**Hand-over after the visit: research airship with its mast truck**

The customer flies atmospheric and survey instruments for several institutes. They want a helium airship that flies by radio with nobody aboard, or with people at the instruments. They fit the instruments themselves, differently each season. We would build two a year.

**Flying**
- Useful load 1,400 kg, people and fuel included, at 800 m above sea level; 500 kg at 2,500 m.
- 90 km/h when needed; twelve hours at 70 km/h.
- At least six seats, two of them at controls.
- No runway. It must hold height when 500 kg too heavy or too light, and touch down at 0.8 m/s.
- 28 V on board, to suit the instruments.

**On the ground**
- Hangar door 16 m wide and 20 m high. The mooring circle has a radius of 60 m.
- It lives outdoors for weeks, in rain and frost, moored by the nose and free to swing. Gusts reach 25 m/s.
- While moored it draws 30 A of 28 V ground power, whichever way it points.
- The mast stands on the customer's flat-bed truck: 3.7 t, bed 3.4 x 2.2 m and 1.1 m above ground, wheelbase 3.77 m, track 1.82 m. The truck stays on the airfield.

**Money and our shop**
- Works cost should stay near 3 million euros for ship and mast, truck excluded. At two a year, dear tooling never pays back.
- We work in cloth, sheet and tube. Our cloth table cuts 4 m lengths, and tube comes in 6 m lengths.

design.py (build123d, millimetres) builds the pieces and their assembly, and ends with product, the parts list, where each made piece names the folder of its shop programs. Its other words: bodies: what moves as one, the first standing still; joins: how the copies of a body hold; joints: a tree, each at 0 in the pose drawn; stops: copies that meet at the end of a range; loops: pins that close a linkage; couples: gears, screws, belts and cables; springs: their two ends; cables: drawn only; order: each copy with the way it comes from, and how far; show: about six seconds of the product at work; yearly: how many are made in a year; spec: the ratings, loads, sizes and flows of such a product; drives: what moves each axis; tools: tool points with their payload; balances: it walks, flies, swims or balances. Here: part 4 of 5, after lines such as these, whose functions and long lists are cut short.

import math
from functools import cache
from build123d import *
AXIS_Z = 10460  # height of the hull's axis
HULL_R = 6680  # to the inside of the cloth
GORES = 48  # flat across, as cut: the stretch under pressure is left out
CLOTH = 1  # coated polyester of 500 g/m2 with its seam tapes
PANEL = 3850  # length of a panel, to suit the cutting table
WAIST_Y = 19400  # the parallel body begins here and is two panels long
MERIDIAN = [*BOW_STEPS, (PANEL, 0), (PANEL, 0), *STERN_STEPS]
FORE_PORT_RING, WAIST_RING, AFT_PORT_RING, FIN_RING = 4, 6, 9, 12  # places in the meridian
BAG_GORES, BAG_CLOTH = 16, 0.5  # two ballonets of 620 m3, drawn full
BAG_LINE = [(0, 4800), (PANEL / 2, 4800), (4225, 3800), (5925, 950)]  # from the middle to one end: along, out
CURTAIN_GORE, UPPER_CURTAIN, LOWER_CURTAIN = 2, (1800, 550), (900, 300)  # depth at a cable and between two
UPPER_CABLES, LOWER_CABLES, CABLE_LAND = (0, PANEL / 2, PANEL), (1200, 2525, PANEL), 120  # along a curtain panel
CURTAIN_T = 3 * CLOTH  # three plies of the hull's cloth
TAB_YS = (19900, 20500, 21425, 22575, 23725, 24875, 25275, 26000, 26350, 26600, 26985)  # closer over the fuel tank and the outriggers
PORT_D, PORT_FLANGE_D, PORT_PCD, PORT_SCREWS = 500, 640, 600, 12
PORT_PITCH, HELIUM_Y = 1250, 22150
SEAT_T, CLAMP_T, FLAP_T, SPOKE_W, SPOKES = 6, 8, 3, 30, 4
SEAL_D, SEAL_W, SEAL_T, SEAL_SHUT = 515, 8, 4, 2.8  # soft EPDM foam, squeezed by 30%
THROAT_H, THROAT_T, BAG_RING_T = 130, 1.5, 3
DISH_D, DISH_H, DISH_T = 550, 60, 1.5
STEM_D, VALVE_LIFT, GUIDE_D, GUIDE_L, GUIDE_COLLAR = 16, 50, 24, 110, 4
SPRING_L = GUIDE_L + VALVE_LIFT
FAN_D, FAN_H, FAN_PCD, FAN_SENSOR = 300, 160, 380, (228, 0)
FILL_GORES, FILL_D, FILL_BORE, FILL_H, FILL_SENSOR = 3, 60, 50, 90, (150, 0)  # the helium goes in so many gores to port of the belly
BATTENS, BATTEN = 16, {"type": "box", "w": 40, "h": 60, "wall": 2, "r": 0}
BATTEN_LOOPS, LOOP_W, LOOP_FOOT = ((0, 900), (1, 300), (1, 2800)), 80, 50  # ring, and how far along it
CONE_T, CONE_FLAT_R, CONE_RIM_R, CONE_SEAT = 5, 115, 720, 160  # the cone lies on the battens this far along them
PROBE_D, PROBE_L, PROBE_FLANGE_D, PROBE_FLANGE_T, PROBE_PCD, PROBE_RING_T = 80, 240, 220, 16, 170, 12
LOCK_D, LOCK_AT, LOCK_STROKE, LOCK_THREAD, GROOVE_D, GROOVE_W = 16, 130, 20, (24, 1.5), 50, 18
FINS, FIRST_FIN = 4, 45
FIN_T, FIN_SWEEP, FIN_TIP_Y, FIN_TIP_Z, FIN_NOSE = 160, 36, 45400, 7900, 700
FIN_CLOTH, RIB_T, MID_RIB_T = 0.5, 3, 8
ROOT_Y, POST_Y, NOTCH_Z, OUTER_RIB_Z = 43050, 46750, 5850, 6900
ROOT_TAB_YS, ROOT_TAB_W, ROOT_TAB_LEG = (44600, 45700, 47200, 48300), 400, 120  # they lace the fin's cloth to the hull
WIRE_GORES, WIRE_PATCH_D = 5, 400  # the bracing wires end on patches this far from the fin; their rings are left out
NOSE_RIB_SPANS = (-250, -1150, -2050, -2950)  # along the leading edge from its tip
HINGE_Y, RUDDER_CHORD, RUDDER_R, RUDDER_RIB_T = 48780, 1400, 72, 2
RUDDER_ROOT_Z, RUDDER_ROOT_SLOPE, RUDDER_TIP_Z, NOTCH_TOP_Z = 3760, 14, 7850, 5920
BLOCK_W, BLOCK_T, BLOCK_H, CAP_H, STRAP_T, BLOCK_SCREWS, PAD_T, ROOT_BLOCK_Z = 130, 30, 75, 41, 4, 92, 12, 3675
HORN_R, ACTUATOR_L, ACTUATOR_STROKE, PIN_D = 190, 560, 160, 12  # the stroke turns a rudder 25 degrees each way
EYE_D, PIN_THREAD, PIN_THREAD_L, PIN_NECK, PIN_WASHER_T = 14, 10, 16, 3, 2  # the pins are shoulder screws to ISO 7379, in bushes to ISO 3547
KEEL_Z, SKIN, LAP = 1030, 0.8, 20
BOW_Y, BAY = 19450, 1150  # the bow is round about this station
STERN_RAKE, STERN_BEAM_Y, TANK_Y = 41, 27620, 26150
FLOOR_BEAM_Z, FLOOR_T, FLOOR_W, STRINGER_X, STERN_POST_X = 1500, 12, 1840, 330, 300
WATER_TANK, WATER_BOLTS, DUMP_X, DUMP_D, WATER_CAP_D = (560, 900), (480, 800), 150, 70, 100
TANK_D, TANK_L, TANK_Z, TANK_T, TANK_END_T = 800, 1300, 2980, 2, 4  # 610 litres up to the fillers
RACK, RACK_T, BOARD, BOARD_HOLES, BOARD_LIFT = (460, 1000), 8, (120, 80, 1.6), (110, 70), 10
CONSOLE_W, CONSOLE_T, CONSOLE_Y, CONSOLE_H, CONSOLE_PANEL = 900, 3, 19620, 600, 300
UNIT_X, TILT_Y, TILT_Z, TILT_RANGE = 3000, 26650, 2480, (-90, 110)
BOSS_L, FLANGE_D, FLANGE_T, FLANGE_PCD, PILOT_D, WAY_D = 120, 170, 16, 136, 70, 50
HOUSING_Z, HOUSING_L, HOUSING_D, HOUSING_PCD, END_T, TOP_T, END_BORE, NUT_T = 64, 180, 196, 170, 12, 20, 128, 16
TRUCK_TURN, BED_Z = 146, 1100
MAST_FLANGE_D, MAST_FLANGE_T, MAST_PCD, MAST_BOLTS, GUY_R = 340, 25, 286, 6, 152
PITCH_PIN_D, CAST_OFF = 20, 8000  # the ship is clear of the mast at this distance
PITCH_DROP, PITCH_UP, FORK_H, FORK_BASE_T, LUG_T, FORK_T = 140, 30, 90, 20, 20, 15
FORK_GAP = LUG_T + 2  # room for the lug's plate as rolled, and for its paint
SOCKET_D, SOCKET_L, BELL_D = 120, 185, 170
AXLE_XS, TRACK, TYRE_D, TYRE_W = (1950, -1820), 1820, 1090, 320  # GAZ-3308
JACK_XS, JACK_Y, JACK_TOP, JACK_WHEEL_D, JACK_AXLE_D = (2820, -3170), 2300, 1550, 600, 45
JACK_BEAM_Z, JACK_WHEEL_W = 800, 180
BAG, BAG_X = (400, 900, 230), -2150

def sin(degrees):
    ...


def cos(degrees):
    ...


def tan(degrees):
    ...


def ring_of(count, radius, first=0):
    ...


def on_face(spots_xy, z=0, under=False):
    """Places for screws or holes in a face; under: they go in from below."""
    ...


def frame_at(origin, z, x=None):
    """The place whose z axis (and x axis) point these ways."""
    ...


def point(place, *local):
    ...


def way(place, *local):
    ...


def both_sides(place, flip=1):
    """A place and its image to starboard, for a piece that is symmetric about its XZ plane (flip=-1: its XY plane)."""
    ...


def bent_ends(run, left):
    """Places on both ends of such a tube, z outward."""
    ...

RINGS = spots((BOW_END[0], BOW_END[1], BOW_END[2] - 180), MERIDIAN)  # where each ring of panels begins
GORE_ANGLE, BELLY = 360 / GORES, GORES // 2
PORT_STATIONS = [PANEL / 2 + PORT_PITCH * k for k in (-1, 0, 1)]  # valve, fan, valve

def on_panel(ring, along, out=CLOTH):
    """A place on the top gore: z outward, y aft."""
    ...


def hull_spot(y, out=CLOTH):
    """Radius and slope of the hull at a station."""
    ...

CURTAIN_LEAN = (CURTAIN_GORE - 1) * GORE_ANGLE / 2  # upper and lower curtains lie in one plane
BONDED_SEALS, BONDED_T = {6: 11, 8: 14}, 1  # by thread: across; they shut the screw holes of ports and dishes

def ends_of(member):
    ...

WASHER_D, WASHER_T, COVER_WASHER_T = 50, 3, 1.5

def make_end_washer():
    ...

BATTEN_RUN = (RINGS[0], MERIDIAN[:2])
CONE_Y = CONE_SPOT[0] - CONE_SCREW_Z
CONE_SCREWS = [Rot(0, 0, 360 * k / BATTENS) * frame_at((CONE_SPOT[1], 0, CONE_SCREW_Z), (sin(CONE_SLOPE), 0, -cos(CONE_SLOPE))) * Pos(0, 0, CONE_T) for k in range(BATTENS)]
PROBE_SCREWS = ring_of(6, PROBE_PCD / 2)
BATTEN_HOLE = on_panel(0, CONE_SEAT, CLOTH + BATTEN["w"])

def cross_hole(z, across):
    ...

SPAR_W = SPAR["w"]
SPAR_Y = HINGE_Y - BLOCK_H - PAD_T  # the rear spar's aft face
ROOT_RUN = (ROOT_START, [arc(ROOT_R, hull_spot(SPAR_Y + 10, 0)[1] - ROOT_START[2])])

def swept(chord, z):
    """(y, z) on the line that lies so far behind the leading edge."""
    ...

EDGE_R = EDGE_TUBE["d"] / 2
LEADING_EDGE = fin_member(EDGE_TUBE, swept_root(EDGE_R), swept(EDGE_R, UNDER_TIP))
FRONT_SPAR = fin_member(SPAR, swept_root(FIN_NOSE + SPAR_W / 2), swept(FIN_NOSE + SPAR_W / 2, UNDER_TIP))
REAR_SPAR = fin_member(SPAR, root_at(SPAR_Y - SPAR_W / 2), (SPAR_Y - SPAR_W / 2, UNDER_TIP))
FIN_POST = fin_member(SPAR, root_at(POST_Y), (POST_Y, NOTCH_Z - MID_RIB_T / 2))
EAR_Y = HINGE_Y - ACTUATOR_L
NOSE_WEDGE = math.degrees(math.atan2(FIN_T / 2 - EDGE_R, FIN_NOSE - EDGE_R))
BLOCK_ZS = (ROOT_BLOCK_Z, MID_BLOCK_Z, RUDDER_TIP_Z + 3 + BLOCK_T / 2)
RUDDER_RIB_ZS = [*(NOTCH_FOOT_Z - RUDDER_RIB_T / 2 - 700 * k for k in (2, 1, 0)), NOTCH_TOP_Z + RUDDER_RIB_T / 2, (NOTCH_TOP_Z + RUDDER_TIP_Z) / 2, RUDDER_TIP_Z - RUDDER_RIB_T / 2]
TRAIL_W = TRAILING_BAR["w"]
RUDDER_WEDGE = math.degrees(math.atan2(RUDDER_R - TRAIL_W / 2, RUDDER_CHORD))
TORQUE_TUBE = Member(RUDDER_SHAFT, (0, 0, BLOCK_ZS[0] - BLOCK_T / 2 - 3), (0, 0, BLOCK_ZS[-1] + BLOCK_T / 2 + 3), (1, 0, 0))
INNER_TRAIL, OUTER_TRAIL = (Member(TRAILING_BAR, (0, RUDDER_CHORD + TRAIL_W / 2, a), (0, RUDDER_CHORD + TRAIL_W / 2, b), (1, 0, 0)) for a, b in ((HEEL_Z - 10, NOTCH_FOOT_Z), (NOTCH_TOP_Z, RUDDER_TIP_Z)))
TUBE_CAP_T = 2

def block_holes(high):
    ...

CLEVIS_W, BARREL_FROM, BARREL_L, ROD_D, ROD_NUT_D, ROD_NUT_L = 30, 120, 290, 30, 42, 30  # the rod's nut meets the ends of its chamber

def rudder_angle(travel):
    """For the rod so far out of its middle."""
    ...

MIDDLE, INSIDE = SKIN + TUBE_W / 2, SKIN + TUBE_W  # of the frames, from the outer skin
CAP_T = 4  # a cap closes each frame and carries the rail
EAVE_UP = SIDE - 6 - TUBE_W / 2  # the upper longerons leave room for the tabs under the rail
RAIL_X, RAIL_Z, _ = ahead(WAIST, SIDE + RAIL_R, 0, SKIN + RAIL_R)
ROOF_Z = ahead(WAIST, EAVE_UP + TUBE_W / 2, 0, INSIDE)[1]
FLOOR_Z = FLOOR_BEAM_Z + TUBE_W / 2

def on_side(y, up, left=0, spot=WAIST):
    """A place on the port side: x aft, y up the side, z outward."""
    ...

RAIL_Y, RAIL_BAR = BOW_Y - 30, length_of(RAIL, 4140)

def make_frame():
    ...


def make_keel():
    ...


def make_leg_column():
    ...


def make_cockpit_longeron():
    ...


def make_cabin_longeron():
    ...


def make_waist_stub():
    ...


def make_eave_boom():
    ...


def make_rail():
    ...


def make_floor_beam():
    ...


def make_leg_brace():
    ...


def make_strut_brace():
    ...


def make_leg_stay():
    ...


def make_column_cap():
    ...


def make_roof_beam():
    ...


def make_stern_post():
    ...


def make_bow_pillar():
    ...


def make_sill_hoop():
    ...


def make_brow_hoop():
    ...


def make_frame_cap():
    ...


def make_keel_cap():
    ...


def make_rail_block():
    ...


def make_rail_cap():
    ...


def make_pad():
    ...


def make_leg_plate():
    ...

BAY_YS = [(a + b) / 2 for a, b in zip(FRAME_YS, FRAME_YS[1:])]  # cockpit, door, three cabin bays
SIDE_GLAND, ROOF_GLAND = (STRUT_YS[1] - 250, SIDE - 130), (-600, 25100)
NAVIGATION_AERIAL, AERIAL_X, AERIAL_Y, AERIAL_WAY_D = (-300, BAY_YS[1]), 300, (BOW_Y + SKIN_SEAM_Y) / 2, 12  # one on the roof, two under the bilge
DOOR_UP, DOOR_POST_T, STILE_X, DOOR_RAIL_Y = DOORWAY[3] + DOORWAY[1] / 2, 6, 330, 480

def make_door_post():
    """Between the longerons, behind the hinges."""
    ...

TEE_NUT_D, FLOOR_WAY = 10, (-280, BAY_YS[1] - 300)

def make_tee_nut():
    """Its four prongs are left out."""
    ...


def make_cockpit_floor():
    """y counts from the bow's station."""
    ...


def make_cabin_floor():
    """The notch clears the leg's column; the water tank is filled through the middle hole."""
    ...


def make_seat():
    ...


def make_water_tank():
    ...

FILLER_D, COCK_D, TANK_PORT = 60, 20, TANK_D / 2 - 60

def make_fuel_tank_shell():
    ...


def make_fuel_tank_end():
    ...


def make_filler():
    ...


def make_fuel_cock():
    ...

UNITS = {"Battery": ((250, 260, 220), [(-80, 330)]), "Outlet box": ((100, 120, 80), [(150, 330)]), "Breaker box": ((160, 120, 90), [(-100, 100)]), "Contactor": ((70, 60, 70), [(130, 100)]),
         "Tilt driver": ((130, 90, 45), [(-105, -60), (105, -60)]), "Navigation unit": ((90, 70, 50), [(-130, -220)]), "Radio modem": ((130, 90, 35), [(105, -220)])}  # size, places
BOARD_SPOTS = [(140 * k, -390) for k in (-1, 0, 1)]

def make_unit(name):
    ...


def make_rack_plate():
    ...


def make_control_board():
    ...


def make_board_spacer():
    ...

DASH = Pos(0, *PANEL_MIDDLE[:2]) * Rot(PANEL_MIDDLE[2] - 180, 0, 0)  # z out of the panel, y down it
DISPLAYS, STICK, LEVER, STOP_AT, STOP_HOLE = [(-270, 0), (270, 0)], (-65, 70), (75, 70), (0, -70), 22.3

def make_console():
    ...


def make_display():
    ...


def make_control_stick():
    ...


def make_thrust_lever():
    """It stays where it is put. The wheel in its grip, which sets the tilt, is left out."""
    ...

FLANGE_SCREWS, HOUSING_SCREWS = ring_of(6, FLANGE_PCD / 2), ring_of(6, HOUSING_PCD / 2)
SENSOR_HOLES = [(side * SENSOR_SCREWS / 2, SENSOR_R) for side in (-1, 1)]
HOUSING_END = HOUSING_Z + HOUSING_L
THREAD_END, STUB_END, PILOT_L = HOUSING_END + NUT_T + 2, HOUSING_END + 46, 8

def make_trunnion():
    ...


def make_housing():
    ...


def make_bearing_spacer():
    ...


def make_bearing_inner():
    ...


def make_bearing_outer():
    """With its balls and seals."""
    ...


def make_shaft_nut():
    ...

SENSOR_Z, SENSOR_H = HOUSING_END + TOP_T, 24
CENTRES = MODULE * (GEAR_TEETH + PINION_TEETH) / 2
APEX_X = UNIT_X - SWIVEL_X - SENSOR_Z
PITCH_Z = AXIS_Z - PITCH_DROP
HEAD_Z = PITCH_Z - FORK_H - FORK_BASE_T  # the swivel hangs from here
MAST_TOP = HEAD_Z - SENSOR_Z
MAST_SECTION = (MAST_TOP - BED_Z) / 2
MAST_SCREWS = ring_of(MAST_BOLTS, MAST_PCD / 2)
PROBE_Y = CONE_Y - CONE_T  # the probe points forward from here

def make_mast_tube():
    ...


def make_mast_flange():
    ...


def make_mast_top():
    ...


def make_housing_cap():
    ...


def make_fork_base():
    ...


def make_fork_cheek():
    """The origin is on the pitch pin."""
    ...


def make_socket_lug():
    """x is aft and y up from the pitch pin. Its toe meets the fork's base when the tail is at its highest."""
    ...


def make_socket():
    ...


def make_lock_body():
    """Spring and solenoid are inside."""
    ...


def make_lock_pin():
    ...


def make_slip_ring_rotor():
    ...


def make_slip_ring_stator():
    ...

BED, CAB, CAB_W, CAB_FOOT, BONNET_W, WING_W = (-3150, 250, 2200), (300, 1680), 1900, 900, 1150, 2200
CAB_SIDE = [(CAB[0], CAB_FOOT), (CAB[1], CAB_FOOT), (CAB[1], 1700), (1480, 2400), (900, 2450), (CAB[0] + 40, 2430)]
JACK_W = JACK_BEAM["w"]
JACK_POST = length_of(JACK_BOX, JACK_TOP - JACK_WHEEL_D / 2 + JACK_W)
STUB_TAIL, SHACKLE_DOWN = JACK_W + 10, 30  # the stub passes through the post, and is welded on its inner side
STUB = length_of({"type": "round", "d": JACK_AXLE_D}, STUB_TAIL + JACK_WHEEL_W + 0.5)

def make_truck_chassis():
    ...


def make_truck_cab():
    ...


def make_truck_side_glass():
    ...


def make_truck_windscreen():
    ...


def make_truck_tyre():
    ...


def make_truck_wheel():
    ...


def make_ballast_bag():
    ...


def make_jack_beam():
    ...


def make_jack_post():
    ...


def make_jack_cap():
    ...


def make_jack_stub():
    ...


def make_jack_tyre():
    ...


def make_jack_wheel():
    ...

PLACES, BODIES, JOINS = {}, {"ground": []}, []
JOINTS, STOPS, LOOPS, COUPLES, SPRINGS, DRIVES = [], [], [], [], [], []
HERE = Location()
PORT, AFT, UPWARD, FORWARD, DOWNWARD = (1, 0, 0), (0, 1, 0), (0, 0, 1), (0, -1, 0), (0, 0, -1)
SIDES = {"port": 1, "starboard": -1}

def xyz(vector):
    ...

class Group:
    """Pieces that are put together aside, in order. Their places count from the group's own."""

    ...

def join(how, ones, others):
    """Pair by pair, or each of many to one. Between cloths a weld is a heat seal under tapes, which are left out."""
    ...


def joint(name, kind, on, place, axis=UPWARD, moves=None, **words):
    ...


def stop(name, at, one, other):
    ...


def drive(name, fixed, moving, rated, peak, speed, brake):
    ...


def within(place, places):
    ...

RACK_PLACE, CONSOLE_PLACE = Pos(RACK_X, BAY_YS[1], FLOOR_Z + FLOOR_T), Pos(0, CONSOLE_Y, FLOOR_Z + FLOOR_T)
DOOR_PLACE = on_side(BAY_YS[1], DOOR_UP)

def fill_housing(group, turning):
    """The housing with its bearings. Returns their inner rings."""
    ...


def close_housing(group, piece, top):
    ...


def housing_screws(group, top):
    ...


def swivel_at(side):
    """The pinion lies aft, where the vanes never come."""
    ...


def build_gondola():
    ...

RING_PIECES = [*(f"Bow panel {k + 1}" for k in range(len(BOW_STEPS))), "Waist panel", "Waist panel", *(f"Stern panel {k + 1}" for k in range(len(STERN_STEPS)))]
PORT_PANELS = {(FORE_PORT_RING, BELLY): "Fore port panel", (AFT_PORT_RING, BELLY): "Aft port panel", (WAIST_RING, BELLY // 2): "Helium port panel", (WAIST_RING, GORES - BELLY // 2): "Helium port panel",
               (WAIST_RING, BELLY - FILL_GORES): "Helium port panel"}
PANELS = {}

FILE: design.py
def gore_at(gore):
    return Pos(0, 0, AXIS_Z) * Rot(0, gore * GORE_ANGLE, 0)


def seal_ring(ship, ring):
    """Heat-sealed to each other and to the ring before."""
    outward = 1 if ring > WAIST_RING else -1
    for gore in range(GORES):
        PANELS[ring, gore] = ship.put(PORT_PANELS.get((ring, gore), RING_PIECES[ring]), gore_at(gore) * Pos(0, PANEL * (ring == WAIST_RING + 1), 0))[0]
    ours = [PANELS[ring, gore] for gore in range(GORES)]
    for first in (0, 1):
        ship.step(ours[first::2], (0, outward, 0), PANEL + 150)
    join("weld", ours, ours[1:] + ours[:1])
    if ring != WAIST_RING:
        join("weld", ours, [PANELS[ring - outward, gore] for gore in range(GORES)])


def curtain_at(side, y, heading, upper=True):
    """x runs along the seam, aft (1) or forward (-1), and y into the hull."""
    seam = point(gore_at(side * CURTAIN_GORE if upper else BELLY - side), 0, y, HULL_R - CURTAIN_T / 10)
    inward = Vector(side * sin(CURTAIN_LEAN), 0, cos(CURTAIN_LEAN)) * (-1 if upper else 1)
    return frame_at(seam, Vector(0, heading, 0).cross(inward), (0, heading, 0))


WAIST_MIDDLE = WAIST_Y + PANEL
FILL_PORT = gore_at(BELLY - FILL_GORES) * on_panel(WAIST_RING, HELIUM_Y - WAIST_Y)


def build_valve(ship, name, place):
    valve = Group(name, name, place)
    seat = valve.lay("Valve seat", [Pos(0, 0, SEAT_T / 2)], body="ship")
    guide = valve.lay("Valve guide", [Rot(180, 0, 0)], DOWNWARD, 20, "ship")
    seal = valve.lay("Valve seal", [Pos(0, 0, SEAT_T + SEAL_T / 2)], body="ship")
    join("press", guide, seat)
    join("glue", seal, seat)
    foot, crown = -GUIDE_COLLAR - SPRING_L, SEAT_T + SEAL_SHUT + DISH_H
    valve.lay("Valve stem", [Pos(0, 0, foot)], UPWARD, 180)
    dish = valve.lay("Valve dish", [Pos(0, 0, crown) * Rot(180, 0, 0)])
    valve.lay("Bonded seal M8", [Pos(0, 0, crown + DISH_T)])
    valve.screw(8, 16, [Pos(0, 0, crown + DISH_T + BONDED_T)])
    spring = valve.lay("Helium spring" if "helium" in name else "Air spring", [Pos(0, 0, foot)], DOWNWARD, 170, "ship")
    washer = valve.lay("End washer", [Pos(0, 0, foot - WASHER_T / 2)], DOWNWARD)
    valve.screw(8, 16, on_face([(0, 0)], foot - WASHER_T, under=True))
    ship.take(valve, way(place, 0, 0, 200))
    joint(name, "slide", "ship", place, range=[0, VALVE_LIFT])
    stop(name, 0, dish, seal)
    stop(name, VALVE_LIFT, washer, guide)
    SPRINGS.append({"copy": spring[0], "from": ["ship", xyz(point(place, 0, 0, -GUIDE_COLLAR))], "to": [name, xyz(point(place, 0, 0, foot))]})


def build_fan(ship, name, place):
    fan = Group(name, "ship", place)
    fan.lay("Fan plate", [Pos(0, 0, SEAT_T / 2)])
    fan.lay("Fan flap", [Pos(0, 0, -FLAP_T / 2)], DOWNWARD)
    fan.lay("Cover washer", [Pos(0, 0, -FLAP_T - COVER_WASHER_T / 2)], DOWNWARD)
    fan.screw(6, 10, on_face([(0, 0)], -FLAP_T - COVER_WASHER_T, under=True))
    fan.lay("Pressure sensor", on_face([FAN_SENSOR], SEAT_T))
    frame, wheel = fan.put("Fan frame", Pos(0, 0, SEAT_T)), fan.put("Fan impeller", Pos(0, 0, SEAT_T), body=name)
    fan.step(frame + wheel, UPWARD, 100)
    fan.screw(6, 10, on_face(ring_of(4, FAN_PCD / 2, 45), SEAT_T + 4))
    ship.take(fan, way(place, 0, 0, 50))
    joint(name, "hinge", "ship", place)
    drive(name, frame, wheel, 1.1, 2, 18000, False)


def build_filling_port(ship, name, place):
    port = Group(name, "ship", place)
    join("weld", port.lay("Filling plate", [Pos(0, 0, SEAT_T / 2)]), port.lay("Filling coupling", [Pos(0, 0, SEAT_T)]))
    port.lay("Pressure sensor", on_face([FILL_SENSOR], SEAT_T))
    ship.take(port, way(place, 0, 0, 50))


def fit_port(ship, name, place, build, throat):
    """The cloth is clamped between the plate outside and a ring inside. Returns the ring for the ballonet."""
    inside = Group(f"{name} collar", "ship", place * Pos(0, 0, -CLOTH - CLAMP_T))
    clamp, ring = inside.lay("Clamp ring", [Pos(0, 0, CLAMP_T / 2)]), None
    if throat:
        neck = inside.lay("Throat", [Rot(0, 90, 0)], DOWNWARD)
        ring = inside.lay("Ballonet ring", [Pos(0, 0, -THROAT_H - BAG_RING_T / 2)], DOWNWARD)
        join("weld", neck, clamp + ring)
        ship.take(inside, way(place, 0, 0, -200))
    else:
        ship.steps.append({**inside.steps[0], "from": xyz(way(place, *DOWNWARD))})
    build(ship, name, place)
    holes = within(place, on_face(ring_of(PORT_SCREWS, PORT_PCD / 2), SEAT_T))
    ship.lay("Bonded seal M6", holes, way(place, *UPWARD), 10)
    ship.screw(6, 16, [at * Pos(0, 0, BONDED_T) for at in holes])
    return ring


def lay_ballonet(ship, end, ring):
    rings = [fit_port(ship, f"{end} {name}", gore_at(BELLY) * on_panel(ring, along), build, True)[0]
             for name, along, build in zip(("valve 1", "fan", "valve 2"), PORT_STATIONS, (build_valve, build_fan, build_valve))]
    floor = gore_at(BELLY) * on_panel(ring, PANEL / 2)
    bag = Group(f"{end} ballonet", "ship", floor * Pos(0, 0, -CLOTH - CLAMP_T - THROAT_H - BAG_RING_T - BAG_CLOTH / 2 - BAG_LINE[0][1]))
    laid = lambda a, b, gore: Rot(0, 360 * gore / BAG_GORES, 0) * Pos(0, *a) * Rot(math.degrees(math.atan2(b[1] - a[1], b[0] - a[0])), 0, 0)

    def seam(names, side, travel):
        for first in (0, 1):
            bag.step(names[first::2], side, travel)
        join("weld", names, names[1:] + names[:1])

    barrel = [bag.put("Ballonet barrel" if gore else "Ballonet floor", laid((-BAG_LINE[1][0], BAG_LINE[1][1]), BAG_LINE[1], gore))[0] for gore in range(BAG_GORES)]
    seam(barrel, AFT, PANEL + 50)
    for turn, side in ((0, AFT), (180, FORWARD)):
        before = [barrel[gore * side[1]] for gore in range(BAG_GORES)]
        for piece, a, b in zip(("Ballonet shoulder", "Ballonet cone"), BAG_LINE[1:], BAG_LINE[2:]):
            names = bag.put(piece, *[Rot(0, 0, turn) * laid(a, b, gore) for gore in range(BAG_GORES)])
            seam(names, side, b[0] - a[0] + 50)
            join("weld", names, before)
            before = names
        join("weld", bag.lay("Ballonet end", [Rot(0, 0, turn) * Pos(0, BAG_LINE[-1][0] + BAG_CLOTH / 2, 0) * Rot(90, 0, 0)], side), before[::4])
    ship.take(bag, way(floor, 0, 0, -100), way(floor, 0, 9000 if ring > WAIST_RING else -9000, 0))
    join("glue", barrel[:1], rings)


NOSE = frame_at((0, CONE_Y, AXIS_Z), AFT, PORT)
PROBE = NOSE * Pos(0, 0, -CONE_T) * Rot(180, 0, 0)
BEACON_Y, HARNESS_GORE, JUNCTION_Y = 22600, BELLY + 5, 42650

def on_hull(gore, y, out=0):
    r, slope = hull_spot(y, CLOTH + out)
    return gore_at(gore) * Pos(0, y, r) * Rot(slope, 0, 0)


def fit_nose(ship):
    gores = range(0, GORES, GORES // BATTENS)
    battens = ship.lay("Batten", [gore_at(gore) for gore in gores], FORWARD, 3800)
    join("press", ship.fit("Batten plug", [gore_at(gore) * bent_ends(BATTEN_RUN, CLOTH + BATTEN["w"] / 2)[1] for gore in gores], UPWARD, 60), battens)
    for ring, along in BATTEN_LOOPS:
        loops = ship.fit("Batten loop", [gore_at(gore) * on_panel(ring, along) * Rot(0, 0, 90) for gore in gores], UPWARD, 60)
        join("weld", loops, [PANELS[ring, gore] for gore in gores])
        join("glue", loops, battens)
    join("crimp", ship.fit("Rivet nut", [gore_at(gore) * BATTEN_HOLE for gore in gores], UPWARD, 20), battens)
    cone = Group("nose cone", "ship")
    cone.fit("Nose cone", [NOSE])
    cone.fit("Probe ring", [NOSE * Pos(0, 0, PROBE_RING_T / 2)], UPWARD, 200)
    cone.fit("Probe", [PROBE])
    cone.screw(10, 40, within(PROBE, on_face(PROBE_SCREWS, PROBE_FLANGE_T)))
    ship.take(cone, (0, -300, 0))
    ship.fit("Screw M6x20", within(NOSE, CONE_SCREWS), UPWARD, 25)


# ---------------------------------------------------------------- tail
WIRE_YS = (swept(FIN_NOSE + SPAR_W, OUTER_RIB_Z)[0], SPAR_Y - SPAR_W)


def fin_at(number):
    return Pos(0, 0, AXIS_Z) * Rot(0, FIRST_FIN + 360 * number / FINS, 0)


def cover_both(group, piece, place, holders):
    pair = []
    for at, own in zip(both_sides(place, -1), (UPWARD, DOWNWARD)):
        pair += group.fit(piece, [at], own, 250)
        join("glue", pair[-1:], holders)
    return pair


def build_rudder(name, place):
    rudder = Group(name, name, place)
    tube = rudder.lay("Torque tube", [TORQUE_TUBE.place])
    horn = rudder.lay("Horn", [Pos(0, 0, NOTCH_Z)], UPWARD, 2100)
    inner = rudder.lay("Rudder rib", [Pos(0, 0, z) for z in RUDDER_RIB_ZS[:3]], DOWNWARD, 2200)
    inner += rudder.lay("Rudder root rib", [Pos(0, 0, RUDDER_ROOT_Z) * Rot(-RUDDER_ROOT_SLOPE, 0, 0)], DOWNWARD, 200)
    outer = rudder.lay("Rudder rib", [Pos(0, 0, z) for z in RUDDER_RIB_ZS[3:]], UPWARD, 2000)
    ends = [rudder.fit("Torque tube cap", [TORQUE_TUBE.place * at * Pos(0, 0, TUBE_CAP_T / 2)])[0] for at in ends_of(TORQUE_TUBE)]
    join("weld", horn + inner + outer + ends, tube)
    side = frame_at((RUDDER_R + FIN_CLOTH / 2, 0, 0), (cos(RUDDER_WEDGE), sin(RUDDER_WEDGE), 0), (-sin(RUDDER_WEDGE), cos(RUDDER_WEDGE), 0))
    for which, member, ribs in (("Inner", INNER_TRAIL, inner), ("Outer", OUTER_TRAIL, outer)):
        bar = rudder.lay(f"{which} trailing bar", [member.place], AFT)
        join("weld", bar, ribs)
        for at, out in zip(within(member.place, ends_of(member)), (-1, 1)):
            plug_in = rudder.put("Bar plug", at)
            rudder.steps.append({"put": plug_in, "path": [xyz(way(rudder.place, 0, 0, 20 * out)), xyz(way(rudder.place, 0, 60, 0))]})
            join("press", plug_in, bar)
    for which, ribs in (("Inner", inner), ("Outer", outer)):
        cover_both(rudder, f"{which} rudder cover", side, ribs)
    return rudder, horn


def build_fin(ship, number):
    name = f"rudder {number + 1}"
    fin = Group(f"fin {number + 1}", "ship", fin_at(number))
    root = fin.lay("Root rail", [HERE])
    front, rear, post = (fin.lay(piece, [member.place]) for piece, member in (("Front spar", FRONT_SPAR), ("Rear spar", REAR_SPAR), ("Fin post", FIN_POST)))
    mid, outer = (fin.lay(piece, [Pos(0, 0, z)], (-1, 0, 0), 200) for piece, z in (("Mid rib", NOTCH_Z), ("Outer rib", OUTER_RIB_Z)))
    edge_tip = Pos(0, FIN_TIP_Y, FIN_TIP_Z) * Rot(-FIN_SWEEP, 0, 0)  # y across the leading edge, z along it
    noses = fin.lay("Nose rib", [edge_tip * Pos(0, 0, span) for span in NOSE_RIB_SPANS], PORT, 200)
    edge = fin.lay("Leading edge", [LEADING_EDGE.place], (0, -cos(FIN_SWEEP), sin(FIN_SWEEP)), 200)
    tip = fin.lay("Tip rib", [Pos(0, 0, FIN_TIP_Z - RIB_T / 2)])
    blocks = [Pos(0, HINGE_Y, z) for z in BLOCK_ZS]
    pads = fin.lay("Hinge pad", [frame_at((0, SPAR_Y + PAD_T / 2, z), AFT, PORT) for z in BLOCK_ZS], AFT)
    for one, others in ((root, front + rear + post + edge), (front, mid + outer + tip + noses), (rear, mid + outer + tip + pads), (post, mid), (edge, noses + tip)):
        join("weld", one, others)
    join("press", fin.fit("Root plug", bent_ends(ROOT_RUN, CLOTH + SPAR_W / 2), UPWARD, 60), root)
    wedge = edge_tip * frame_at((EDGE_R + FIN_CLOTH / 2, EDGE_R, 0), (cos(NOSE_WEDGE), -sin(NOSE_WEDGE), 0), (sin(NOSE_WEDGE), cos(NOSE_WEDGE), 0))
    flank = frame_at(((FIN_T + FIN_CLOTH) / 2, 0, 0), PORT, AFT)
    covers = {piece: cover_both(fin, piece, at, holders) for piece, at, holders in (
        ("Inner nose cover", wedge, noses[2:]), ("Outer nose cover", wedge, noses[:2]), ("Root fore cover", flank, front + post + root),
        ("Root aft cover", flank, post + rear + root), ("Middle cover", flank, front + rear), ("Tip cover", flank, front + rear))}
    fin.lay("Hinge block", [at * Rot(0, 0, 180) for at in blocks], AFT)
    rudder, horn = build_rudder(name, fin.place * Pos(0, HINGE_Y, 0))
    fin.take(rudder, (0, 200, 0))
    for piece, seat in (("Hinge cap", HERE), ("Hinge strap", frame_at((0, CAP_H + STRAP_T / 2, 0), AFT, PORT))):
        fin.steps.append({"put": fin.put(piece, *[at * seat for at in blocks]), "path": [xyz(way(fin.place, 0, 40, 0)), xyz(way(fin.place, 200, 0, 0))]})
    fin.screw(10, 130, [at * hole for at in blocks for hole in block_holes(CAP_H + STRAP_T)])
    eyes = [Pos(-HORN_R, y, NOTCH_Z) for y in (EAR_Y, HINGE_Y)]
    for eye, holder, body in zip(eyes, (mid, horn), ("ship", name)):
        join("press", fin.lay("Eye bush", [eye], UPWARD, 20, body), holder)
    case, rod = fin.put("Actuator case", eyes[0], body=f"{name} actuator"), fin.put("Actuator rod", eyes[1], body=f"{name} rod")
    fin.step(case + rod, (-1, 0, 0), 100)
    for eye, body in zip(eyes, ("actuator", "rod")):
        seat = eye * Pos(0, 0, -CLEVIS_W / 2)
        fin.fit("Actuator pin", [seat], UPWARD, CLEVIS_W + PIN_THREAD_L + 1, f"{name} {body}")
        for piece, z in (("Pin washer", 0), (f"Nut M{PIN_THREAD}", -PIN_WASHER_T)):
            fin.fit(piece, within(seat, on_face([(0, 0)], z, under=True)), UPWARD, PIN_THREAD_L + 2, f"{name} {body}")
    ship.take(fin, way(fin.place, 0, 0, 300))
    gore = round((FIRST_FIN + 360 * number / FINS) / GORE_ANGLE)
    for y in ROOT_TAB_YS:
        tabs = ship.fit("Root tab", [on_hull(gore, y) * Rot(0, 0, turn) for turn in (-90, 90)], (0, 1, 1))
        join("sew", tabs, covers["Root aft cover" if y > POST_Y else "Root fore cover"])
        join("weld", tabs, [PANELS[FIN_RING + (y > RINGS[FIN_RING + 1][0]), gore]])
    for y in WIRE_YS:
        for side in SIDES.values():
            join("weld", ship.fit("Wire patch", [on_hull(gore + side * WIRE_GORES, y, CLOTH / 2)]), [PANELS[FIN_RING + (y > RINGS[FIN_RING + 1][0]), gore + side * WIRE_GORES]])
    ends = [-ACTUATOR_STROKE / 2, ACTUATOR_STROKE / 2]
    joint(name, "hinge", "ship", rudder.place * Pos(0, 0, NOTCH_Z), range=sorted(map(rudder_angle, ends)))
    joint(f"{name} actuator", "hinge", "ship", fin.place * eyes[0])
    joint(f"{name} rod", "slide", f"{name} actuator", fin.place * eyes[1], AFT, range=ends)
    for at in ends:
        stop(f"{name} rod", at, rod, case)
    LOOPS.append({"between": [f"{name} rod", name], "at": xyz(point(fin.place * eyes[1], 0, 0, 0)), "axis": xyz(way(fin.place, *UPWARD))})
    drive(f"{name} rod", case, rod, 4500, 6500, 50, True)  # on the horn, 760 N m at full throw and 15 degrees a second


def build_ship():
    gondola, rails = build_gondola()
    ship = Group("airship", "ship")
    ship.steps += gondola.steps
    tabs = {side: ship.put("Loop tab", *[Pos(side * RAIL_X, y, RAIL_Z) * Rot(0, -side * GORE_ANGLE, 0) * Rot(0, 0, 90) for y in TAB_YS]) for side in SIDES.values()}
    ship.steps.append({"put": sum(tabs.values(), []), "in_place": "threaded"})
    for ring in (WAIST_RING, WAIST_RING + 1):
        seal_ring(ship, ring)
    for k, side in enumerate(SIDES.values()):
        join("sew", tabs[side], [PANELS[WAIST_RING + (y > WAIST_MIDDLE), BELLY - side] for y in TAB_YS])  # the stitches are taped over inside
        join("glue", tabs[side], [rails[y > BOW_Y + RAIL_BAR.length][k] for y in TAB_YS])
        for ring, heading in ((WAIST_RING, 1), (WAIST_RING + 1, -1)):
            for piece, upper, gore in (("Upper curtain", True, side * CURTAIN_GORE % GORES), ("Lower curtain", False, BELLY - side)):
                join("weld", ship.fit(piece, [curtain_at(side, WAIST_MIDDLE - heading * PANEL, heading, upper)], (-1, 0, 0), PANEL + 50), [PANELS[ring, gore]])
        fit_port(ship, f"helium valve {k + 1}", gore_at(side * BELLY // 2) * on_panel(WAIST_RING, HELIUM_Y - WAIST_Y), build_valve, False)
    fit_port(ship, "filling port", FILL_PORT, build_filling_port, False)
    for end, piece, heading, port_ring in (("fore", "Fore curtain", -1, FORE_PORT_RING), ("aft", "Aft curtain", 1, AFT_PORT_RING)):
        seal_ring(ship, port_ring - heading)
        for side in SIDES.values():
            join("weld", ship.fit(piece, [curtain_at(side, WAIST_MIDDLE + heading * PANEL, heading)], (1, 0.2, 0), PANEL + 150), [PANELS[port_ring - heading, side * CURTAIN_GORE % GORES]])
        seal_ring(ship, port_ring)
        lay_ballonet(ship, end, port_ring)
    for ring in (*reversed(range(FORE_PORT_RING)), *range(AFT_PORT_RING + 1, len(MERIDIAN))):
        seal_ring(ship, ring)
    for piece, ring, y, side in (("Bow patch", 0, RINGS[0][0] - CLOTH / 2, FORWARD), ("Stern patch", len(MERIDIAN) - 1, RINGS[-1][0] + CLOTH / 2, AFT)):
        join("weld", ship.lay(piece, [Pos(0, y, AXIS_Z) * Rot(90, 0, 0)], side), [PANELS[ring, gore] for gore in range(3, GORES, 12)])
    join("glue", ship.fit("Beacon", [on_hull(0, BEACON_Y)]), [PANELS[WAIST_RING, 0]])
    join("glue", ship.fit("Tail junction box", [on_hull(HARNESS_GORE, JUNCTION_Y)]), [PANELS[FIN_RING, HARNESS_GORE]])
    for number in range(FINS):
        build_fin(ship, number)
    fit_nose(ship)
    return ship


# ---------------------------------------------------------------- truck and mast
TRUCK = Rot(0, 0, TRUCK_TURN)
HEAD = Pos(0, 0, HEAD_Z) * TRUCK * Rot(180, 0, 0)
LOCK = PROBE * cross_hole(LOCK_AT, SOCKET_D)


def build_truck():
    truck = Group("truck", "ground", TRUCK)
    chassis = truck.put("Truck chassis", HERE)
    hubs = [frame_at((x, side * (TRACK - TYRE_W) / 2, TYRE_D / 2), (0, side, 0)) for x in AXLE_XS for side in (-1, 1)]
    rake = Vector(CAB_SIDE[3]) - Vector(CAB_SIDE[2])
    screen = frame_at(((CAB_SIDE[2][0] + CAB_SIDE[3][0]) / 2, 0, (CAB_SIDE[2][1] + CAB_SIDE[3][1]) / 2), (rake.Y, 0, -rake.X), (rake.X, 0, rake.Y)) * Pos(0, 0, 3)
    truck.step([*chassis, *truck.put("Truck cab", HERE), *truck.put("Truck side glass", *[Pos(0, side * (CAB_W / 2 + 3), 0) for side in (-1, 1)]), *truck.put("Truck windscreen", screen),
                *truck.put("Truck wheel", *hubs), *truck.put("Truck tyre", *hubs)], UPWARD, 100)
    for x, end in zip(JACK_XS, (1, -1)):
        beam = truck.lay("Jack beam", [frame_at((x, JACK_W / 2 - JACK_Y, JACK_BEAM_Z), AFT, PORT)], (end, 0, 0))
        join("weld", beam, chassis)
        for side in (-1, 1):
            hub = frame_at((x, side * (JACK_Y + JACK_W / 2 - STUB_TAIL), JACK_WHEEL_D / 2), (0, side, 0))
            post = truck.lay("Jack post", [Pos(x, side * JACK_Y, JACK_TOP - JACK_POST.length)], (0, side, 0))
            join("weld", post, beam + truck.fit("Jack stub", [hub], UPWARD, 150))
            join("weld", truck.lay("Jack cap", [Pos(x, side * JACK_Y, JACK_TOP + CAP_T / 2)]), post)
            seat = hub * Pos(0, 0, STUB.length - JACK_WHEEL_W)
            truck.step(truck.put("Jack wheel", seat) + truck.put("Jack tyre", seat), UPWARD, 200, hub)
            truck.fit("End washer", [hub * Pos(0, 0, STUB.length + WASHER_T / 2)])
            truck.screw(8, 16, [hub * Pos(0, 0, STUB.length + WASHER_T)])
    below = chassis
    for layer, count in enumerate((4, 3, 2)):
        bags = truck.lay("Ballast bag", [Pos(BAG_X + (k - (count - 1) / 2) * (BAG[0] + 2), 0, BED_Z + layer * BAG[2]) for k in range(count)])
        join("rests", bags, below[:count])
        if layer:
            join("rests", bags, below[1:])
        below = bags
    return truck


def build_mast_head():
    turning = "mast head"
    head = Group("mast head", "ground", HEAD)
    inner = fill_housing(head, turning)
    for piece, top in (("Housing cap", False), ("Mast top", True)):
        close_housing(head, piece, top)
        housing_screws(head, top)
    fork, pin = Group("fork", turning), Pos(0, 0, PITCH_Z)
    base = fork.lay("Fork base", [HEAD])
    join("weld", fork.lay("Fork cheek", [pin * frame_at((side * (FORK_GAP + FORK_T) / 2, 0, 0), PORT, AFT) for side in SIDES.values()]), base)
    trunnion = fork.fit("Trunnion", [HEAD])
    fork.screw(12, 35, within(HEAD, on_face(FLANGE_SCREWS, FLANGE_T)))
    head.take(fork, (0, 0, -300))
    join("press", inner, trunnion)
    head.lay("Shaft nut", [Pos(0, 0, HOUSING_END)], body=turning)
    rotor = head.put("Slip ring rotor", HERE, body=turning)
    head.step(rotor + head.put("Slip ring stator", HERE), UPWARD, 60)
    join("clamp", rotor, trunnion)
    head.screw(4, 35, on_face(SENSOR_HOLES, SENSOR_Z + SENSOR_H))
    socket = Group("socket", "socket")
    lug = socket.lay("Socket lug", [pin * frame_at((0, 0, 0), PORT, AFT)])
    join("weld", socket.fit("Socket", [PROBE], AFT), lug)
    body, plunger = socket.put("Lock body", LOCK), socket.put("Lock pin", LOCK, body="lock")
    socket.step(body + plunger, UPWARD, 60, LOCK)
    top = Group("mast top", turning)
    top.take(socket, (0, 0, 150))
    grip = FORK_GAP + 2 * FORK_T
    top.bolt(PITCH_PIN_D, 80, grip, [pin * cross_hole(0, grip)])
    head.steps += top.steps
    joint("swivel", "hinge", "ground", Pos(0, 0, HEAD_Z), moves=turning)
    joint("pitch", "hinge", turning, pin, PORT, "socket", range=[0, PITCH_UP], holds_by="load")  # it dips one degree more as the oleo closes
    joint("lock", "slide", "socket", LOCK, range=[0, LOCK_STROKE], holds_by=body + plunger)
    joint("cast off", "slide", "socket", PROBE, DOWNWARD, "ship", range=[0, CAST_OFF], comes_out=True, after={"lock": LOCK_STROKE})
    for at in (0, LOCK_STROKE):
        stop("lock", at, plunger, body)
    stop("pitch", PITCH_UP, lug, base)
    return head


def moor():
    field = Group("field", "ground")
    field.steps += build_truck().steps
    for k, (length, grip) in enumerate(((50, 0), (70, 2 * MAST_FLANGE_T))):
        section = Group(f"mast section {k + 1}", "ground", Pos(0, 0, BED_Z + k * MAST_SECTION) * TRUCK)
        tube = section.lay("Mast tube", [Pos(0, 0, MAST_FLANGE_T)])
        for z, side in ((MAST_FLANGE_T / 2, DOWNWARD), (MAST_SECTION - MAST_FLANGE_T / 2, UPWARD)):
            join("weld", section.lay("Mast flange", [Pos(0, 0, z)], side), tube)
        field.take(section, (0, 0, 300))
        field.bolt_flanges(16, length, grip, within(section.place, on_face(MAST_SCREWS, MAST_FLANGE_T)))
    field.take(build_mast_head(), (0, 0, 200))
    field.bolt_flanges(16, 70, TOP_T + MAST_FLANGE_T, within(TRUCK, on_face(MAST_SCREWS, MAST_TOP + TOP_T)))
    field.take(build_ship(), (0, 400, 0))
    field.steps[-1]["aside"] = {"Lock pin-1": xyz(way(LOCK, 0, 0, LOCK_STROKE))}
    return field.steps


ORDER = moor()


# ---------------------------------------------------------------- wires, lines, looms and hoses
def cable(d, finish, body, corners, then=None, bend=None):
    """Straight from corner to corner, with a bend at each. then: (number, body) from which corner on another body carries it."""
    corners, through = [Vector(corner) for corner in corners], []
    for k, here in enumerate(corners):
        legs = [b - a for a, b in ((corners[k - 1], here), (here, corners[(k + 1) % len(corners)]))]
        owner = then[1] if then and k >= then[0] else body
        if k in (0, len(corners) - 1):
            through.append([owner, xyz(here), xyz(legs[k == 0].normalized())])
        else:
            lead = min((bend or 5 * d) * tan(legs[0].get_angle(legs[1]) / 2) + d, *(0.45 * leg.length for leg in legs))
            through += [[owner, xyz(here + leg.normalized() * lead * side), xyz(leg.normalized())] for leg, side in zip(legs, (-1, 1))]
    return {"d": d, "finish": finish, "through": through}


def along_hull(d, *marks):
    """Corners on the cloth between marks of (gore, station)."""
    found = []
    for (a, y0), (b, y1) in zip(marks, marks[1:]):
        count = math.ceil(max(abs(b - a), abs(y1 - y0) / (600 if min(y0, y1) < RINGS[2][0] else 1900)))
        found += [(a + (b - a) * k / count, y0 + (y1 - y0) * k / count) for k in range(count)]
    return [on_hull(gore, y, d / 2 + 22).position for gore, y in [*found, marks[-1]]]


WIRE, LOOM, HOSE, ROPE, SLEEVE = "stainless steel", "black rubber", "#40464c rubber", "#c8c4b4 paint", "#d4cfbf paint"


def rigging():
    """Shackles, turnbuckles and eyes at the ends are left out."""
    for side in SIDES.values():
        upper = [point(curtain_at(side, WAIST_Y, 1), x, UPPER_CURTAIN[0], 0) for x in (*UPPER_CABLES, *(2 * PANEL - x for x in UPPER_CABLES[1::-1]))]
        lower = [point(curtain_at(side, WAIST_Y, 1, False), x, LOWER_CURTAIN[0], 0) for x in (*LOWER_CABLES, *(2 * PANEL - x for x in LOWER_CABLES[1::-1]))]
        for a, b in (*zip(upper, lower), (upper[1], lower[2]), (upper[3], lower[2])):
            yield cable(8, WIRE, "ship", [a, b])
        line = along_hull(14, *[(BELLY - side * gore, y) for gore, y in ((7.3, 720), (7, 2100), (6.6, 4400), (3.6, 8100), (2, 12000), (1.1, 17500))])
        yield cable(14, ROPE, "ship", [*line, (side * RAIL_X, RAIL_Y - CAP_T, RAIL_Z)], bend=2000)
        for number in range(FINS):
            for y in WIRE_YS:
                yield cable(4, WIRE, "ship", [point(fin_at(number), side * FIN_T / 2, y, OUTER_RIB_Z), on_hull(FIRST_FIN / GORE_ANGLE + number * GORES / FINS + side * WIRE_GORES, y, CLOTH).position])
        for x in JACK_XS:
            eye = GUY_R * cos(45)
            yield cable(8, WIRE, "ground", [point(TRUCK, math.copysign(eye, x), side * eye, MAST_TOP - MAST_FLANGE_T), point(TRUCK, x, side * (JACK_Y - JACK_W / 2), JACK_TOP - SHACKLE_DOWN)])
    check = [point(DOOR_PLACE, *spot) for spot in ((0, EAVE_UP - DOOR_UP, -INSIDE), (0, DOOR_RAIL_Y + 100, -70), (0, 225, -70), (60, 225, -40), (60, DOOR_RAIL_Y - TRAIL_W / 2, -TRAIL_W / 2))]
    yield cable(4, WIRE, "ship", check, (3, "door"))  # it comes taut just before the hinges' stops


def socket_of(name, copy=0, across=0):
    """A unit's socket, and a point in front of it."""
    (_, long, high), places = UNITS[name]
    x, y = places[copy]
    return [point(RACK_PLACE, x + across, y - long / 2 - ahead_by, RACK_T + high / 2) for ahead_by in (10, 45)]


def board_socket(copy, x, y):
    return [point(RACK_PLACE, BOARD_SPOTS[copy][0] + x, BOARD_SPOTS[copy][1] + y, RACK_T + BOARD_LIFT + up) for up in (BOARD[2], 60)]


def over_rack(start, end, level):
    """From one socket up, across and down to another."""
    z = FLOOR_Z + FLOOR_T + level
    return [*start, (start[-1].X, start[-1].Y, z), (end[-1].X, end[-1].Y, z), *end[::-1]]


def under_roof(start, x, z, y):
    """From a socket up to the roof, and aft to a station."""
    return [*start, (start[-1].X, start[-1].Y, z - 900), (x, start[-1].Y, z), (x, y, z)]


def to_outrigger(start, side, lane, u, v):
    """Aft under the roof and out through the grommet, at u aft of its middle and v above it."""
    gland = both_sides(on_side(SIDE_GLAND[0] + u, SIDE_GLAND[1] + v))[side < 0]
    inner = point(gland, 0, 0, -160)
    return [*under_roof(start, side * (480 + 25 * lane), ROOF_Z - 110, inner.Y), inner, point(gland, 0, 0, 120)]


def into_unit(side, u, v):
    return [Vector(side * x, TILT_Y + u, TILT_Z + v) for x in (APEX_X - 260, UNIT_X - 130)]


def wiring():
    for k in (0, 1):  # single cores: both poles of the battery, both sides of the contactor, feed and return of each driver
        yield cable(12, LOOM, "ship", over_rack(socket_of("Battery", 0, 40 * k), socket_of("Breaker box", 0, 22 * k - 30), 330 + 20 * k))
        yield cable(10, LOOM, "ship", over_rack(socket_of("Breaker box", 0, 30 - 12 * k), socket_of("Contactor", 0, 22 * k - 10), 200 + 15 * k))
        yield cable(8, LOOM, "ship", over_rack(socket_of("Contactor", 0, 10 * k), socket_of("Tilt driver", k, -20), 150 + 20 * k))
        yield cable(8, LOOM, "ship", over_rack(socket_of("Tilt driver", k, -10), socket_of("Breaker box", 0, 8 * k - 4), 135 + 50 * k))
    for k, name in enumerate(("Navigation unit", "Radio modem")):
        yield cable(5, LOOM, "ship", over_rack(socket_of("Breaker box", 0, 6 * k - 36), socket_of(name, 0, -15), 265 + 8 * k))
    for k in range(len(BOARD_SPOTS)):
        yield cable(5, LOOM, "ship", over_rack(socket_of("Breaker box", 0, 8 * k), board_socket(k, -42, 31), 230 + 12 * k))
    bus = [*(board_socket(k, -12, 31) for k in range(len(BOARD_SPOTS))), socket_of("Radio modem"), socket_of("Navigation unit"), socket_of("Tilt driver", 0), socket_of("Tilt driver", 1), socket_of("Breaker box", 0, 26)]
    for a, b in zip(bus, bus[1:]):
        yield cable(5, LOOM, "ship", over_rack(a, b, 115))
    yield cable(4, LOOM, "ship", over_rack(board_socket(0, 22, -30), socket_of("Contactor", 0, -4), 280))
    for k, (board, x) in enumerate(((0, -40), (1, -40), (2, 22), (2, 40), (0, 40))):  # pitch motors, fan relays, ignition relay
        yield cable(4, LOOM, "ship", over_rack(board_socket(board, x, -30), socket_of("Breaker box", 0, 34 - 5 * k), 295 + 8 * k))
    for k, y in enumerate(BAY_YS[2:]):
        start, x, z = board_socket(1, 22, -30), FLOOR_WAY[0] + 8 * (k - 1), FLOOR_Z - 110 - 10 * k
        yield cable(6, LOOM, "ship", [*start, (x, FLOOR_WAY[1], start[1].Z + 40), (x, FLOOR_WAY[1], z), (-WATER_TANK[0] / 2 - 100, FLOOR_WAY[1] + 300, z), (-WATER_TANK[0] / 2 - 100, y, z), (-WATER_TANK[0] / 2, y, z)])
    floor = FLOOR_Z + FLOOR_T + 15
    for k, side in enumerate(SIDES.values()):  # the modem's aerials, and feed and return of the outlets
        down = (FLOOR_WAY[0] + 5 - 10 * k, FLOOR_WAY[1] - 8)
        yield cable(5, LOOM, "ship", [*socket_of("Radio modem", 0, 20 - 10 * k), (*down, floor + 50 + 15 * k), (*down, KEEL_Z + 110), (side * AERIAL_X, AERIAL_Y, KEEL_Z + 110), (side * AERIAL_X, AERIAL_Y, KEEL_Z)])
        yield cable(8, LOOM, "ship", over_rack(socket_of("Breaker box", 0, 18 - 10 * k), socket_of("Outlet box", 0, 12 * k - 6), 240 + 10 * k))
    yield cable(5, LOOM, "ship", [*under_roof(socket_of("Navigation unit", 0, 15), NAVIGATION_AERIAL[0], ROOF_Z - 110, NAVIGATION_AERIAL[1]), (*NAVIGATION_AERIAL, ROOF_Z + SKIN)])
    yield cable(4, LOOM, "ship", [point(CONSOLE_PLACE * DASH, *at) for at in ((STICK[0] + 7, STICK[1], 0), (STICK[0] + 7, STICK[1], -40), (*LEVER, -40), (*LEVER, 0))])
    starts = [*(board_socket(k, -12, 31) for k in range(3)), board_socket(0, 40, 31), socket_of("Contactor", 0, 5), *(socket_of("Breaker box", 0, 37 - 7 * k) for k in range(3))]
    for k, (start, (x, y)) in enumerate(zip(starts, (*DISPLAYS, STICK, STOP_AT, STOP_AT, *DISPLAYS, STICK))):  # CAN, the stop button's contacts, 28 V
        panel_end = CONSOLE_PLACE * DASH * Pos(x, y + (4 if k >= 4 else -4))
        tail = [point(panel_end, 0, 0, -47), point(panel_end, 0, 0, -110)] if (x, y) == STOP_AT else [panel_end.position, point(panel_end, 0, 0, -80)]
        aisle = 10 * k - 30
        yield cable(6, LOOM, "ship", [*start, (aisle, start[1].Y, floor + 80), (aisle, start[1].Y - 200, floor), (aisle, CONSOLE_Y + 300, floor), (-CONSOLE_W / 2 - 60, CONSOLE_Y + 200, floor + 10 * k),
                                      (-CONSOLE_W / 2 - 60, CONSOLE_Y, floor + 300), (tail[1].X, CONSOLE_Y - 100, floor + 400), *tail[::-1]])
    for k, (name, side) in enumerate(SIDES.items()):
        swivel, unit = swivel_at(side), f"{name} unit"
        loom = [*to_outrigger(socket_of("Breaker box", 0, -15 - 8 * k), side, 0, -12, 0), *into_unit(side, -11, 0)]
        yield cable(18, LOOM, "ship", loom, (len(loom) - 1, unit))
        cock = Vector(side * (TANK_L / 2 + TANK_END_T + 60), TANK_Y, TANK_Z - TANK_PORT)
        hose = to_outrigger([cock] * 2, side, 1, 13, 0)[-2:]
        hose = [cock, cock + Vector(side * 110, 0, 0), (side * 780, TANK_Y + 600, TANK_Z), hose[0] + Vector(-side * 90, 0, -120), *hose, *into_unit(side, 12, 0)]
        yield cable(14, HOSE, "ship", hose, (len(hose) - 1, unit))
        yield cable(10, LOOM, "ship", [*to_outrigger(socket_of("Tilt driver", k, 20), side, 2, 2, -18), point(swivel, 0, -CENTRES - 45, HOUSING_END + 260) + Vector(0, 330, 260),
                                       point(swivel, 0, -CENTRES - 45, HOUSING_END + 60), point(swivel, 0, -CENTRES - 45, HOUSING_Z + 105)])
        yield cable(6, LOOM, "ship", [*to_outrigger(socket_of("Tilt driver", k, 10), side, 3, 2, 18), point(swivel, 0, 75, HOUSING_END + 220), point(swivel, 0, 75, SENSOR_Z + SENSOR_H)])

    def through_roof(start, u, v, aside=-500):
        x, y = ROOF_GLAND[0] + u, ROOF_GLAND[1] + v
        return [*under_roof(start, x, ROOF_Z - 170, y), (x, y, ROOF_Z + 110), (x + aside, y, ROOF_Z + 130)]

    yield cable(18, LOOM, "ship", [*through_roof(socket_of("Breaker box", 0, 22), 0, 13), *along_hull(18, (BELLY + 2, ROOF_GLAND[1] + 400), (BELLY + 2.7, 26400))])
    yield cable(90, SLEEVE, "ship", along_hull(90, (BELLY + 2.7, 26400), (BELLY + 3.2, 30700), (BELLY + 3.8, 35800), (HARNESS_GORE, 41000), (HARNESS_GORE, JUNCTION_Y - 160)), bend=3000)
    for k, ring in enumerate((FORE_PORT_RING, AFT_PORT_RING)):
        fan = gore_at(BELLY) * on_panel(ring, PANEL / 2)
        run = along_hull(8, (BELLY + 2.2, ROOF_GLAND[1] + (-300, 300)[k]), (BELLY + 2, fan.position.Y))
        yield cable(8, LOOM, "ship", [*through_roof(socket_of("Breaker box", 0, -38 + 76 * k), -15 + 30 * k, -4), *run, point(fan, 400, -90, 80), point(fan, (FAN_D / 2 + 4) * cos(30), -(FAN_D / 2 + 4) * sin(30), 80)])
        run = along_hull(5, (BELLY + 2.23, ROOF_GLAND[1] + (-300, 300)[k]), (BELLY + 2.03, fan.position.Y + 30))
        yield cable(5, LOOM, "ship", [*through_roof(board_socket(2, 16 + 8 * k, 31), -4 + 8 * k, -3), *run, point(fan, 400, 30, 130), point(fan, *FAN_SENSOR, 130), point(fan, *FAN_SENSOR, SEAT_T + 75)])
    run = along_hull(5, (BELLY - 2, ROOF_GLAND[1] - 300), (BELLY - 2, HELIUM_Y))
    yield cable(5, LOOM, "ship", [*through_roof(board_socket(0, 16, 31), 14, -15, 1700), *run, point(FILL_PORT, 400, 0, 130), point(FILL_PORT, *FILL_SENSOR, 130), point(FILL_PORT, *FILL_SENSOR, SEAT_T + 75)])
    yield cable(6, LOOM, "ship", [*through_roof(board_socket(1, 40, -30), -14, -15), *along_hull(6, (BELLY + 2.6, ROOF_GLAND[1] - 300), (BELLY + 2.6, BEACON_Y))])
    for side in SIDES.values():
        yield cable(40, SLEEVE, "ship", along_hull(40, (BELLY + side * 2.6, BEACON_Y), (BELLY + side * (BELLY - 0.15), BEACON_Y)), bend=HULL_R)
    for number in range(FINS):
        gore, fin = FIRST_FIN / GORE_ANGLE + number * GORES / FINS - 0.5, fin_at(number)
        girth = JUNCTION_Y - 220 - 15 * number
        run = along_hull(10, (HARNESS_GORE + math.copysign(0.1, gore - HARNESS_GORE), girth), (gore, girth - 60), (gore, EAR_Y + 100))
        lead = [*run, *(point(fin, x, EAR_Y + y, NOTCH_Z + z) for x, y, z in ((-FIN_T / 2 - 12, 200, -1600), (-FIN_T / 2 - 12, 200, -400), (-HORN_R - 72, 200, -200), (-HORN_R - 72, 200, -36)))]
        yield cable(10, SLEEVE, "ship", lead, (len(lead) - 1, f"rudder {number + 1} actuator"))
    yield cable(18, LOOM, "ground", [(0, 0, BED_Z - 100), (0, 0, MAST_TOP - 400), point(HEAD, 0, -61, STUB_END + 150), point(HEAD, 0, -61, STUB_END)])
    yield cable(10, LOOM, "mast head", [point(HEAD, 0, 46, STUB_END), point(HEAD, 0, 46, STUB_END + 70), point(HEAD, 0, -15, STUB_END + 70), point(HEAD, 0, 0, STUB_END - 10), (0, 0, PITCH_Z - FORK_H + 14),
                                       (0, 230, PITCH_Z - FORK_H + 14), (0, PROBE_Y - 60, AXIS_Z - 200)])
    lock = [(0, 230, PITCH_Z - FORK_H + 24), (90, PROBE_Y - LOCK_AT, AXIS_Z - 150), point(LOCK, 0, 0, 35) + Vector(0, 0, -32)]
    yield cable(6, LOOM, "mast head", lock, (1, "socket"))  # the release solenoid branches off that lead
    # The breakaway plug between the mast's lead and the ship's is left out
    yield cable(18, LOOM, "ship", [(0, PROBE_Y - 20, AXIS_Z - 200), (0, PROBE_Y - 60, AXIS_Z - 400), point(gore_at(BELLY + 1.5), 0, RINGS[0][0] - 60, CONE_RIM_R + 60),
                                   *along_hull(90, (BELLY + 1.5, 900), (BELLY + 1.5, RINGS[2][0])), *along_hull(50, (BELLY + 1.5, RINGS[2][0] + 900), (BELLY + 1.6, ROOF_GLAND[1] - 700)),
                                   *through_roof(socket_of("Breaker box", 0, 15), 0, -16)[::-1]])


def copies(name, piece):
    return [at * piece for at in PLACES[name]]


if __name__ == "__main__":
    assembly = Compound(children=[
        *copies("Truck chassis", make_truck_chassis()),  # Truck chassis
        *copies("Truck cab", make_truck_cab()),  # Truck cab
        *copies("Truck side glass", make_truck_side_glass()),  # Truck side glass
        *copies("Truck windscreen", make_truck_windscreen()),  # Truck windscreen
        *copies("Truck wheel", make_truck_wheel()),  # Truck wheel
        *copies("Truck tyre", make_truck_tyre()),  # Truck tyre
        *copies("Jack beam", make_jack_beam()),  # Jack beam
        *copies("Jack post", make_jack_post()),  # Jack post
        *copies("Jack stub", make_jack_stub()),  # Jack stub
        *copies("Jack cap", make_jack_cap()),  # Jack cap
        *copies("Jack wheel", make_jack_wheel()),  # Jack wheel
        *copies("Jack tyre", make_jack_tyre()),  # Jack tyre
        *copies("End washer", make_end_washer()),  # End washer
        *copies("Ballast bag", make_ballast_bag()),  # Ballast bag
        *copies("Mast tube", make_mast_tube()),  # Mast tube
        *copies("Mast flange", make_mast_flange()),  # Mast flange
        *copies("Housing", make_housing()),  # Housing
        *copies("Bearing spacer", make_bearing_spacer()),  # Bearing spacer
        *copies("Bearing inner", make_bearing_inner()),  # Bearing inner
        *copies("Bearing outer", make_bearing_outer()),  # Bearing outer
        *copies("Housing cap", make_housing_cap()),  # Housing cap
        *copies("Mast top", make_mast_top()),  # Mast top
        *copies("Fork base", make_fork_base()),  # Fork base
        *copies("Fork cheek", make_fork_cheek()),  # Fork cheek
        *copies("Trunnion", make_trunnion()),  # Trunnion
        *copies("Shaft nut", make_shaft_nut()),  # Shaft nut

        *copies("Slip ring rotor", make_slip_ring_rotor()),  # Slip ring rotor
        *copies("Slip ring stator", make_slip_ring_stator()),  # Slip ring stator
        *copies("Socket lug", make_socket_lug()),  # Socket lug
        *copies("Socket", make_socket()),  # Socket
        *copies("Lock body", make_lock_body()),  # Lock body
        *copies("Lock pin", make_lock_pin()),  # Lock pin
        *copies("Keel", make_keel()),  # Keel
        *copies("Leg column", make_leg_column()),  # Leg column
        *copies("Frame", make_frame()),  # Frame
        *copies("Floor beam", make_floor_beam()),  # Floor beam
        *copies("Leg brace", make_leg_brace()),  # Leg brace
        *copies("Cockpit longeron", make_cockpit_longeron()),  # Cockpit longeron
        *copies("Cabin longeron", make_cabin_longeron()),  # Cabin longeron
        *copies("Waist stub", make_waist_stub()),  # Waist stub
        *copies("Eave boom", make_eave_boom()),  # Eave boom
        *copies("Frame cap", make_frame_cap()),  # Frame cap
        *copies("Keel cap", make_keel_cap()),  # Keel cap
        *copies("Roof beam", make_roof_beam()),  # Roof beam
        *copies("Strut brace", make_strut_brace()),  # Strut brace
        *copies("Column cap", make_column_cap()),  # Column cap
        *copies("Leg stay", make_leg_stay()),  # Leg stay
        *copies("Door post", make_door_post()),  # Door post
        *copies("Stern post", make_stern_post()),  # Stern post
        *copies("Sill hoop", make_sill_hoop()),  # Sill hoop
        *copies("Brow hoop", make_brow_hoop()),  # Brow hoop
        *copies("Bow pillar", make_bow_pillar()),  # Bow pillar
        *copies("Rail block", make_rail_block()),  # Rail block
        *copies("Rail", make_rail()),  # Rail
        *copies("Rail cap", make_rail_cap()),  # Rail cap
        *copies("Pad", make_pad()),  # Pad
        *copies("Leg plate", make_leg_plate()),  # Leg plate
        *copies("Fuel tank shell", make_fuel_tank_shell()),  # Fuel tank shell
        *copies("Fuel tank end", make_fuel_tank_end()),  # Fuel tank end
        *copies("Filler", make_filler()),  # Filler
        *copies("Fuel cock", make_fuel_cock()),  # Fuel cock
        *copies("Water tank", make_water_tank()),  # Water tank
        *copies("Cabin floor", make_cabin_floor()),  # Cabin floor
        *copies("Tee nut", make_tee_nut()),  # Tee nut
        *copies("Cockpit floor", make_cockpit_floor()),  # Cockpit floor
        *copies("Seat", make_seat()),  # Seat
        *copies("Rack plate", make_rack_plate()),  # Rack plate
        *copies("Board spacer", make_board_spacer()),  # Board spacer
        *copies("Control board", make_control_board()),  # Control board
        *copies("Radio modem", make_unit("Radio modem")),  # Radio modem
        *copies("Navigation unit", make_unit("Navigation unit")),  # Navigation unit
        *copies("Tilt driver", make_unit("Tilt driver")),  # Tilt driver
        *copies("Contactor", make_unit("Contactor")),  # Contactor
        *copies("Breaker box", make_unit("Breaker box")),  # Breaker box
        *copies("Outlet box", make_unit("Outlet box")),  # Outlet box
        *copies("Battery", make_unit("Battery")),  # Battery
        *copies("Console", make_console()),  # Console
        *copies("Display", make_display()),  # Display
        *copies("Control stick", make_control_stick()),  # Control stick
        *copies("Thrust lever", make_thrust_lever()),  # Thrust lever
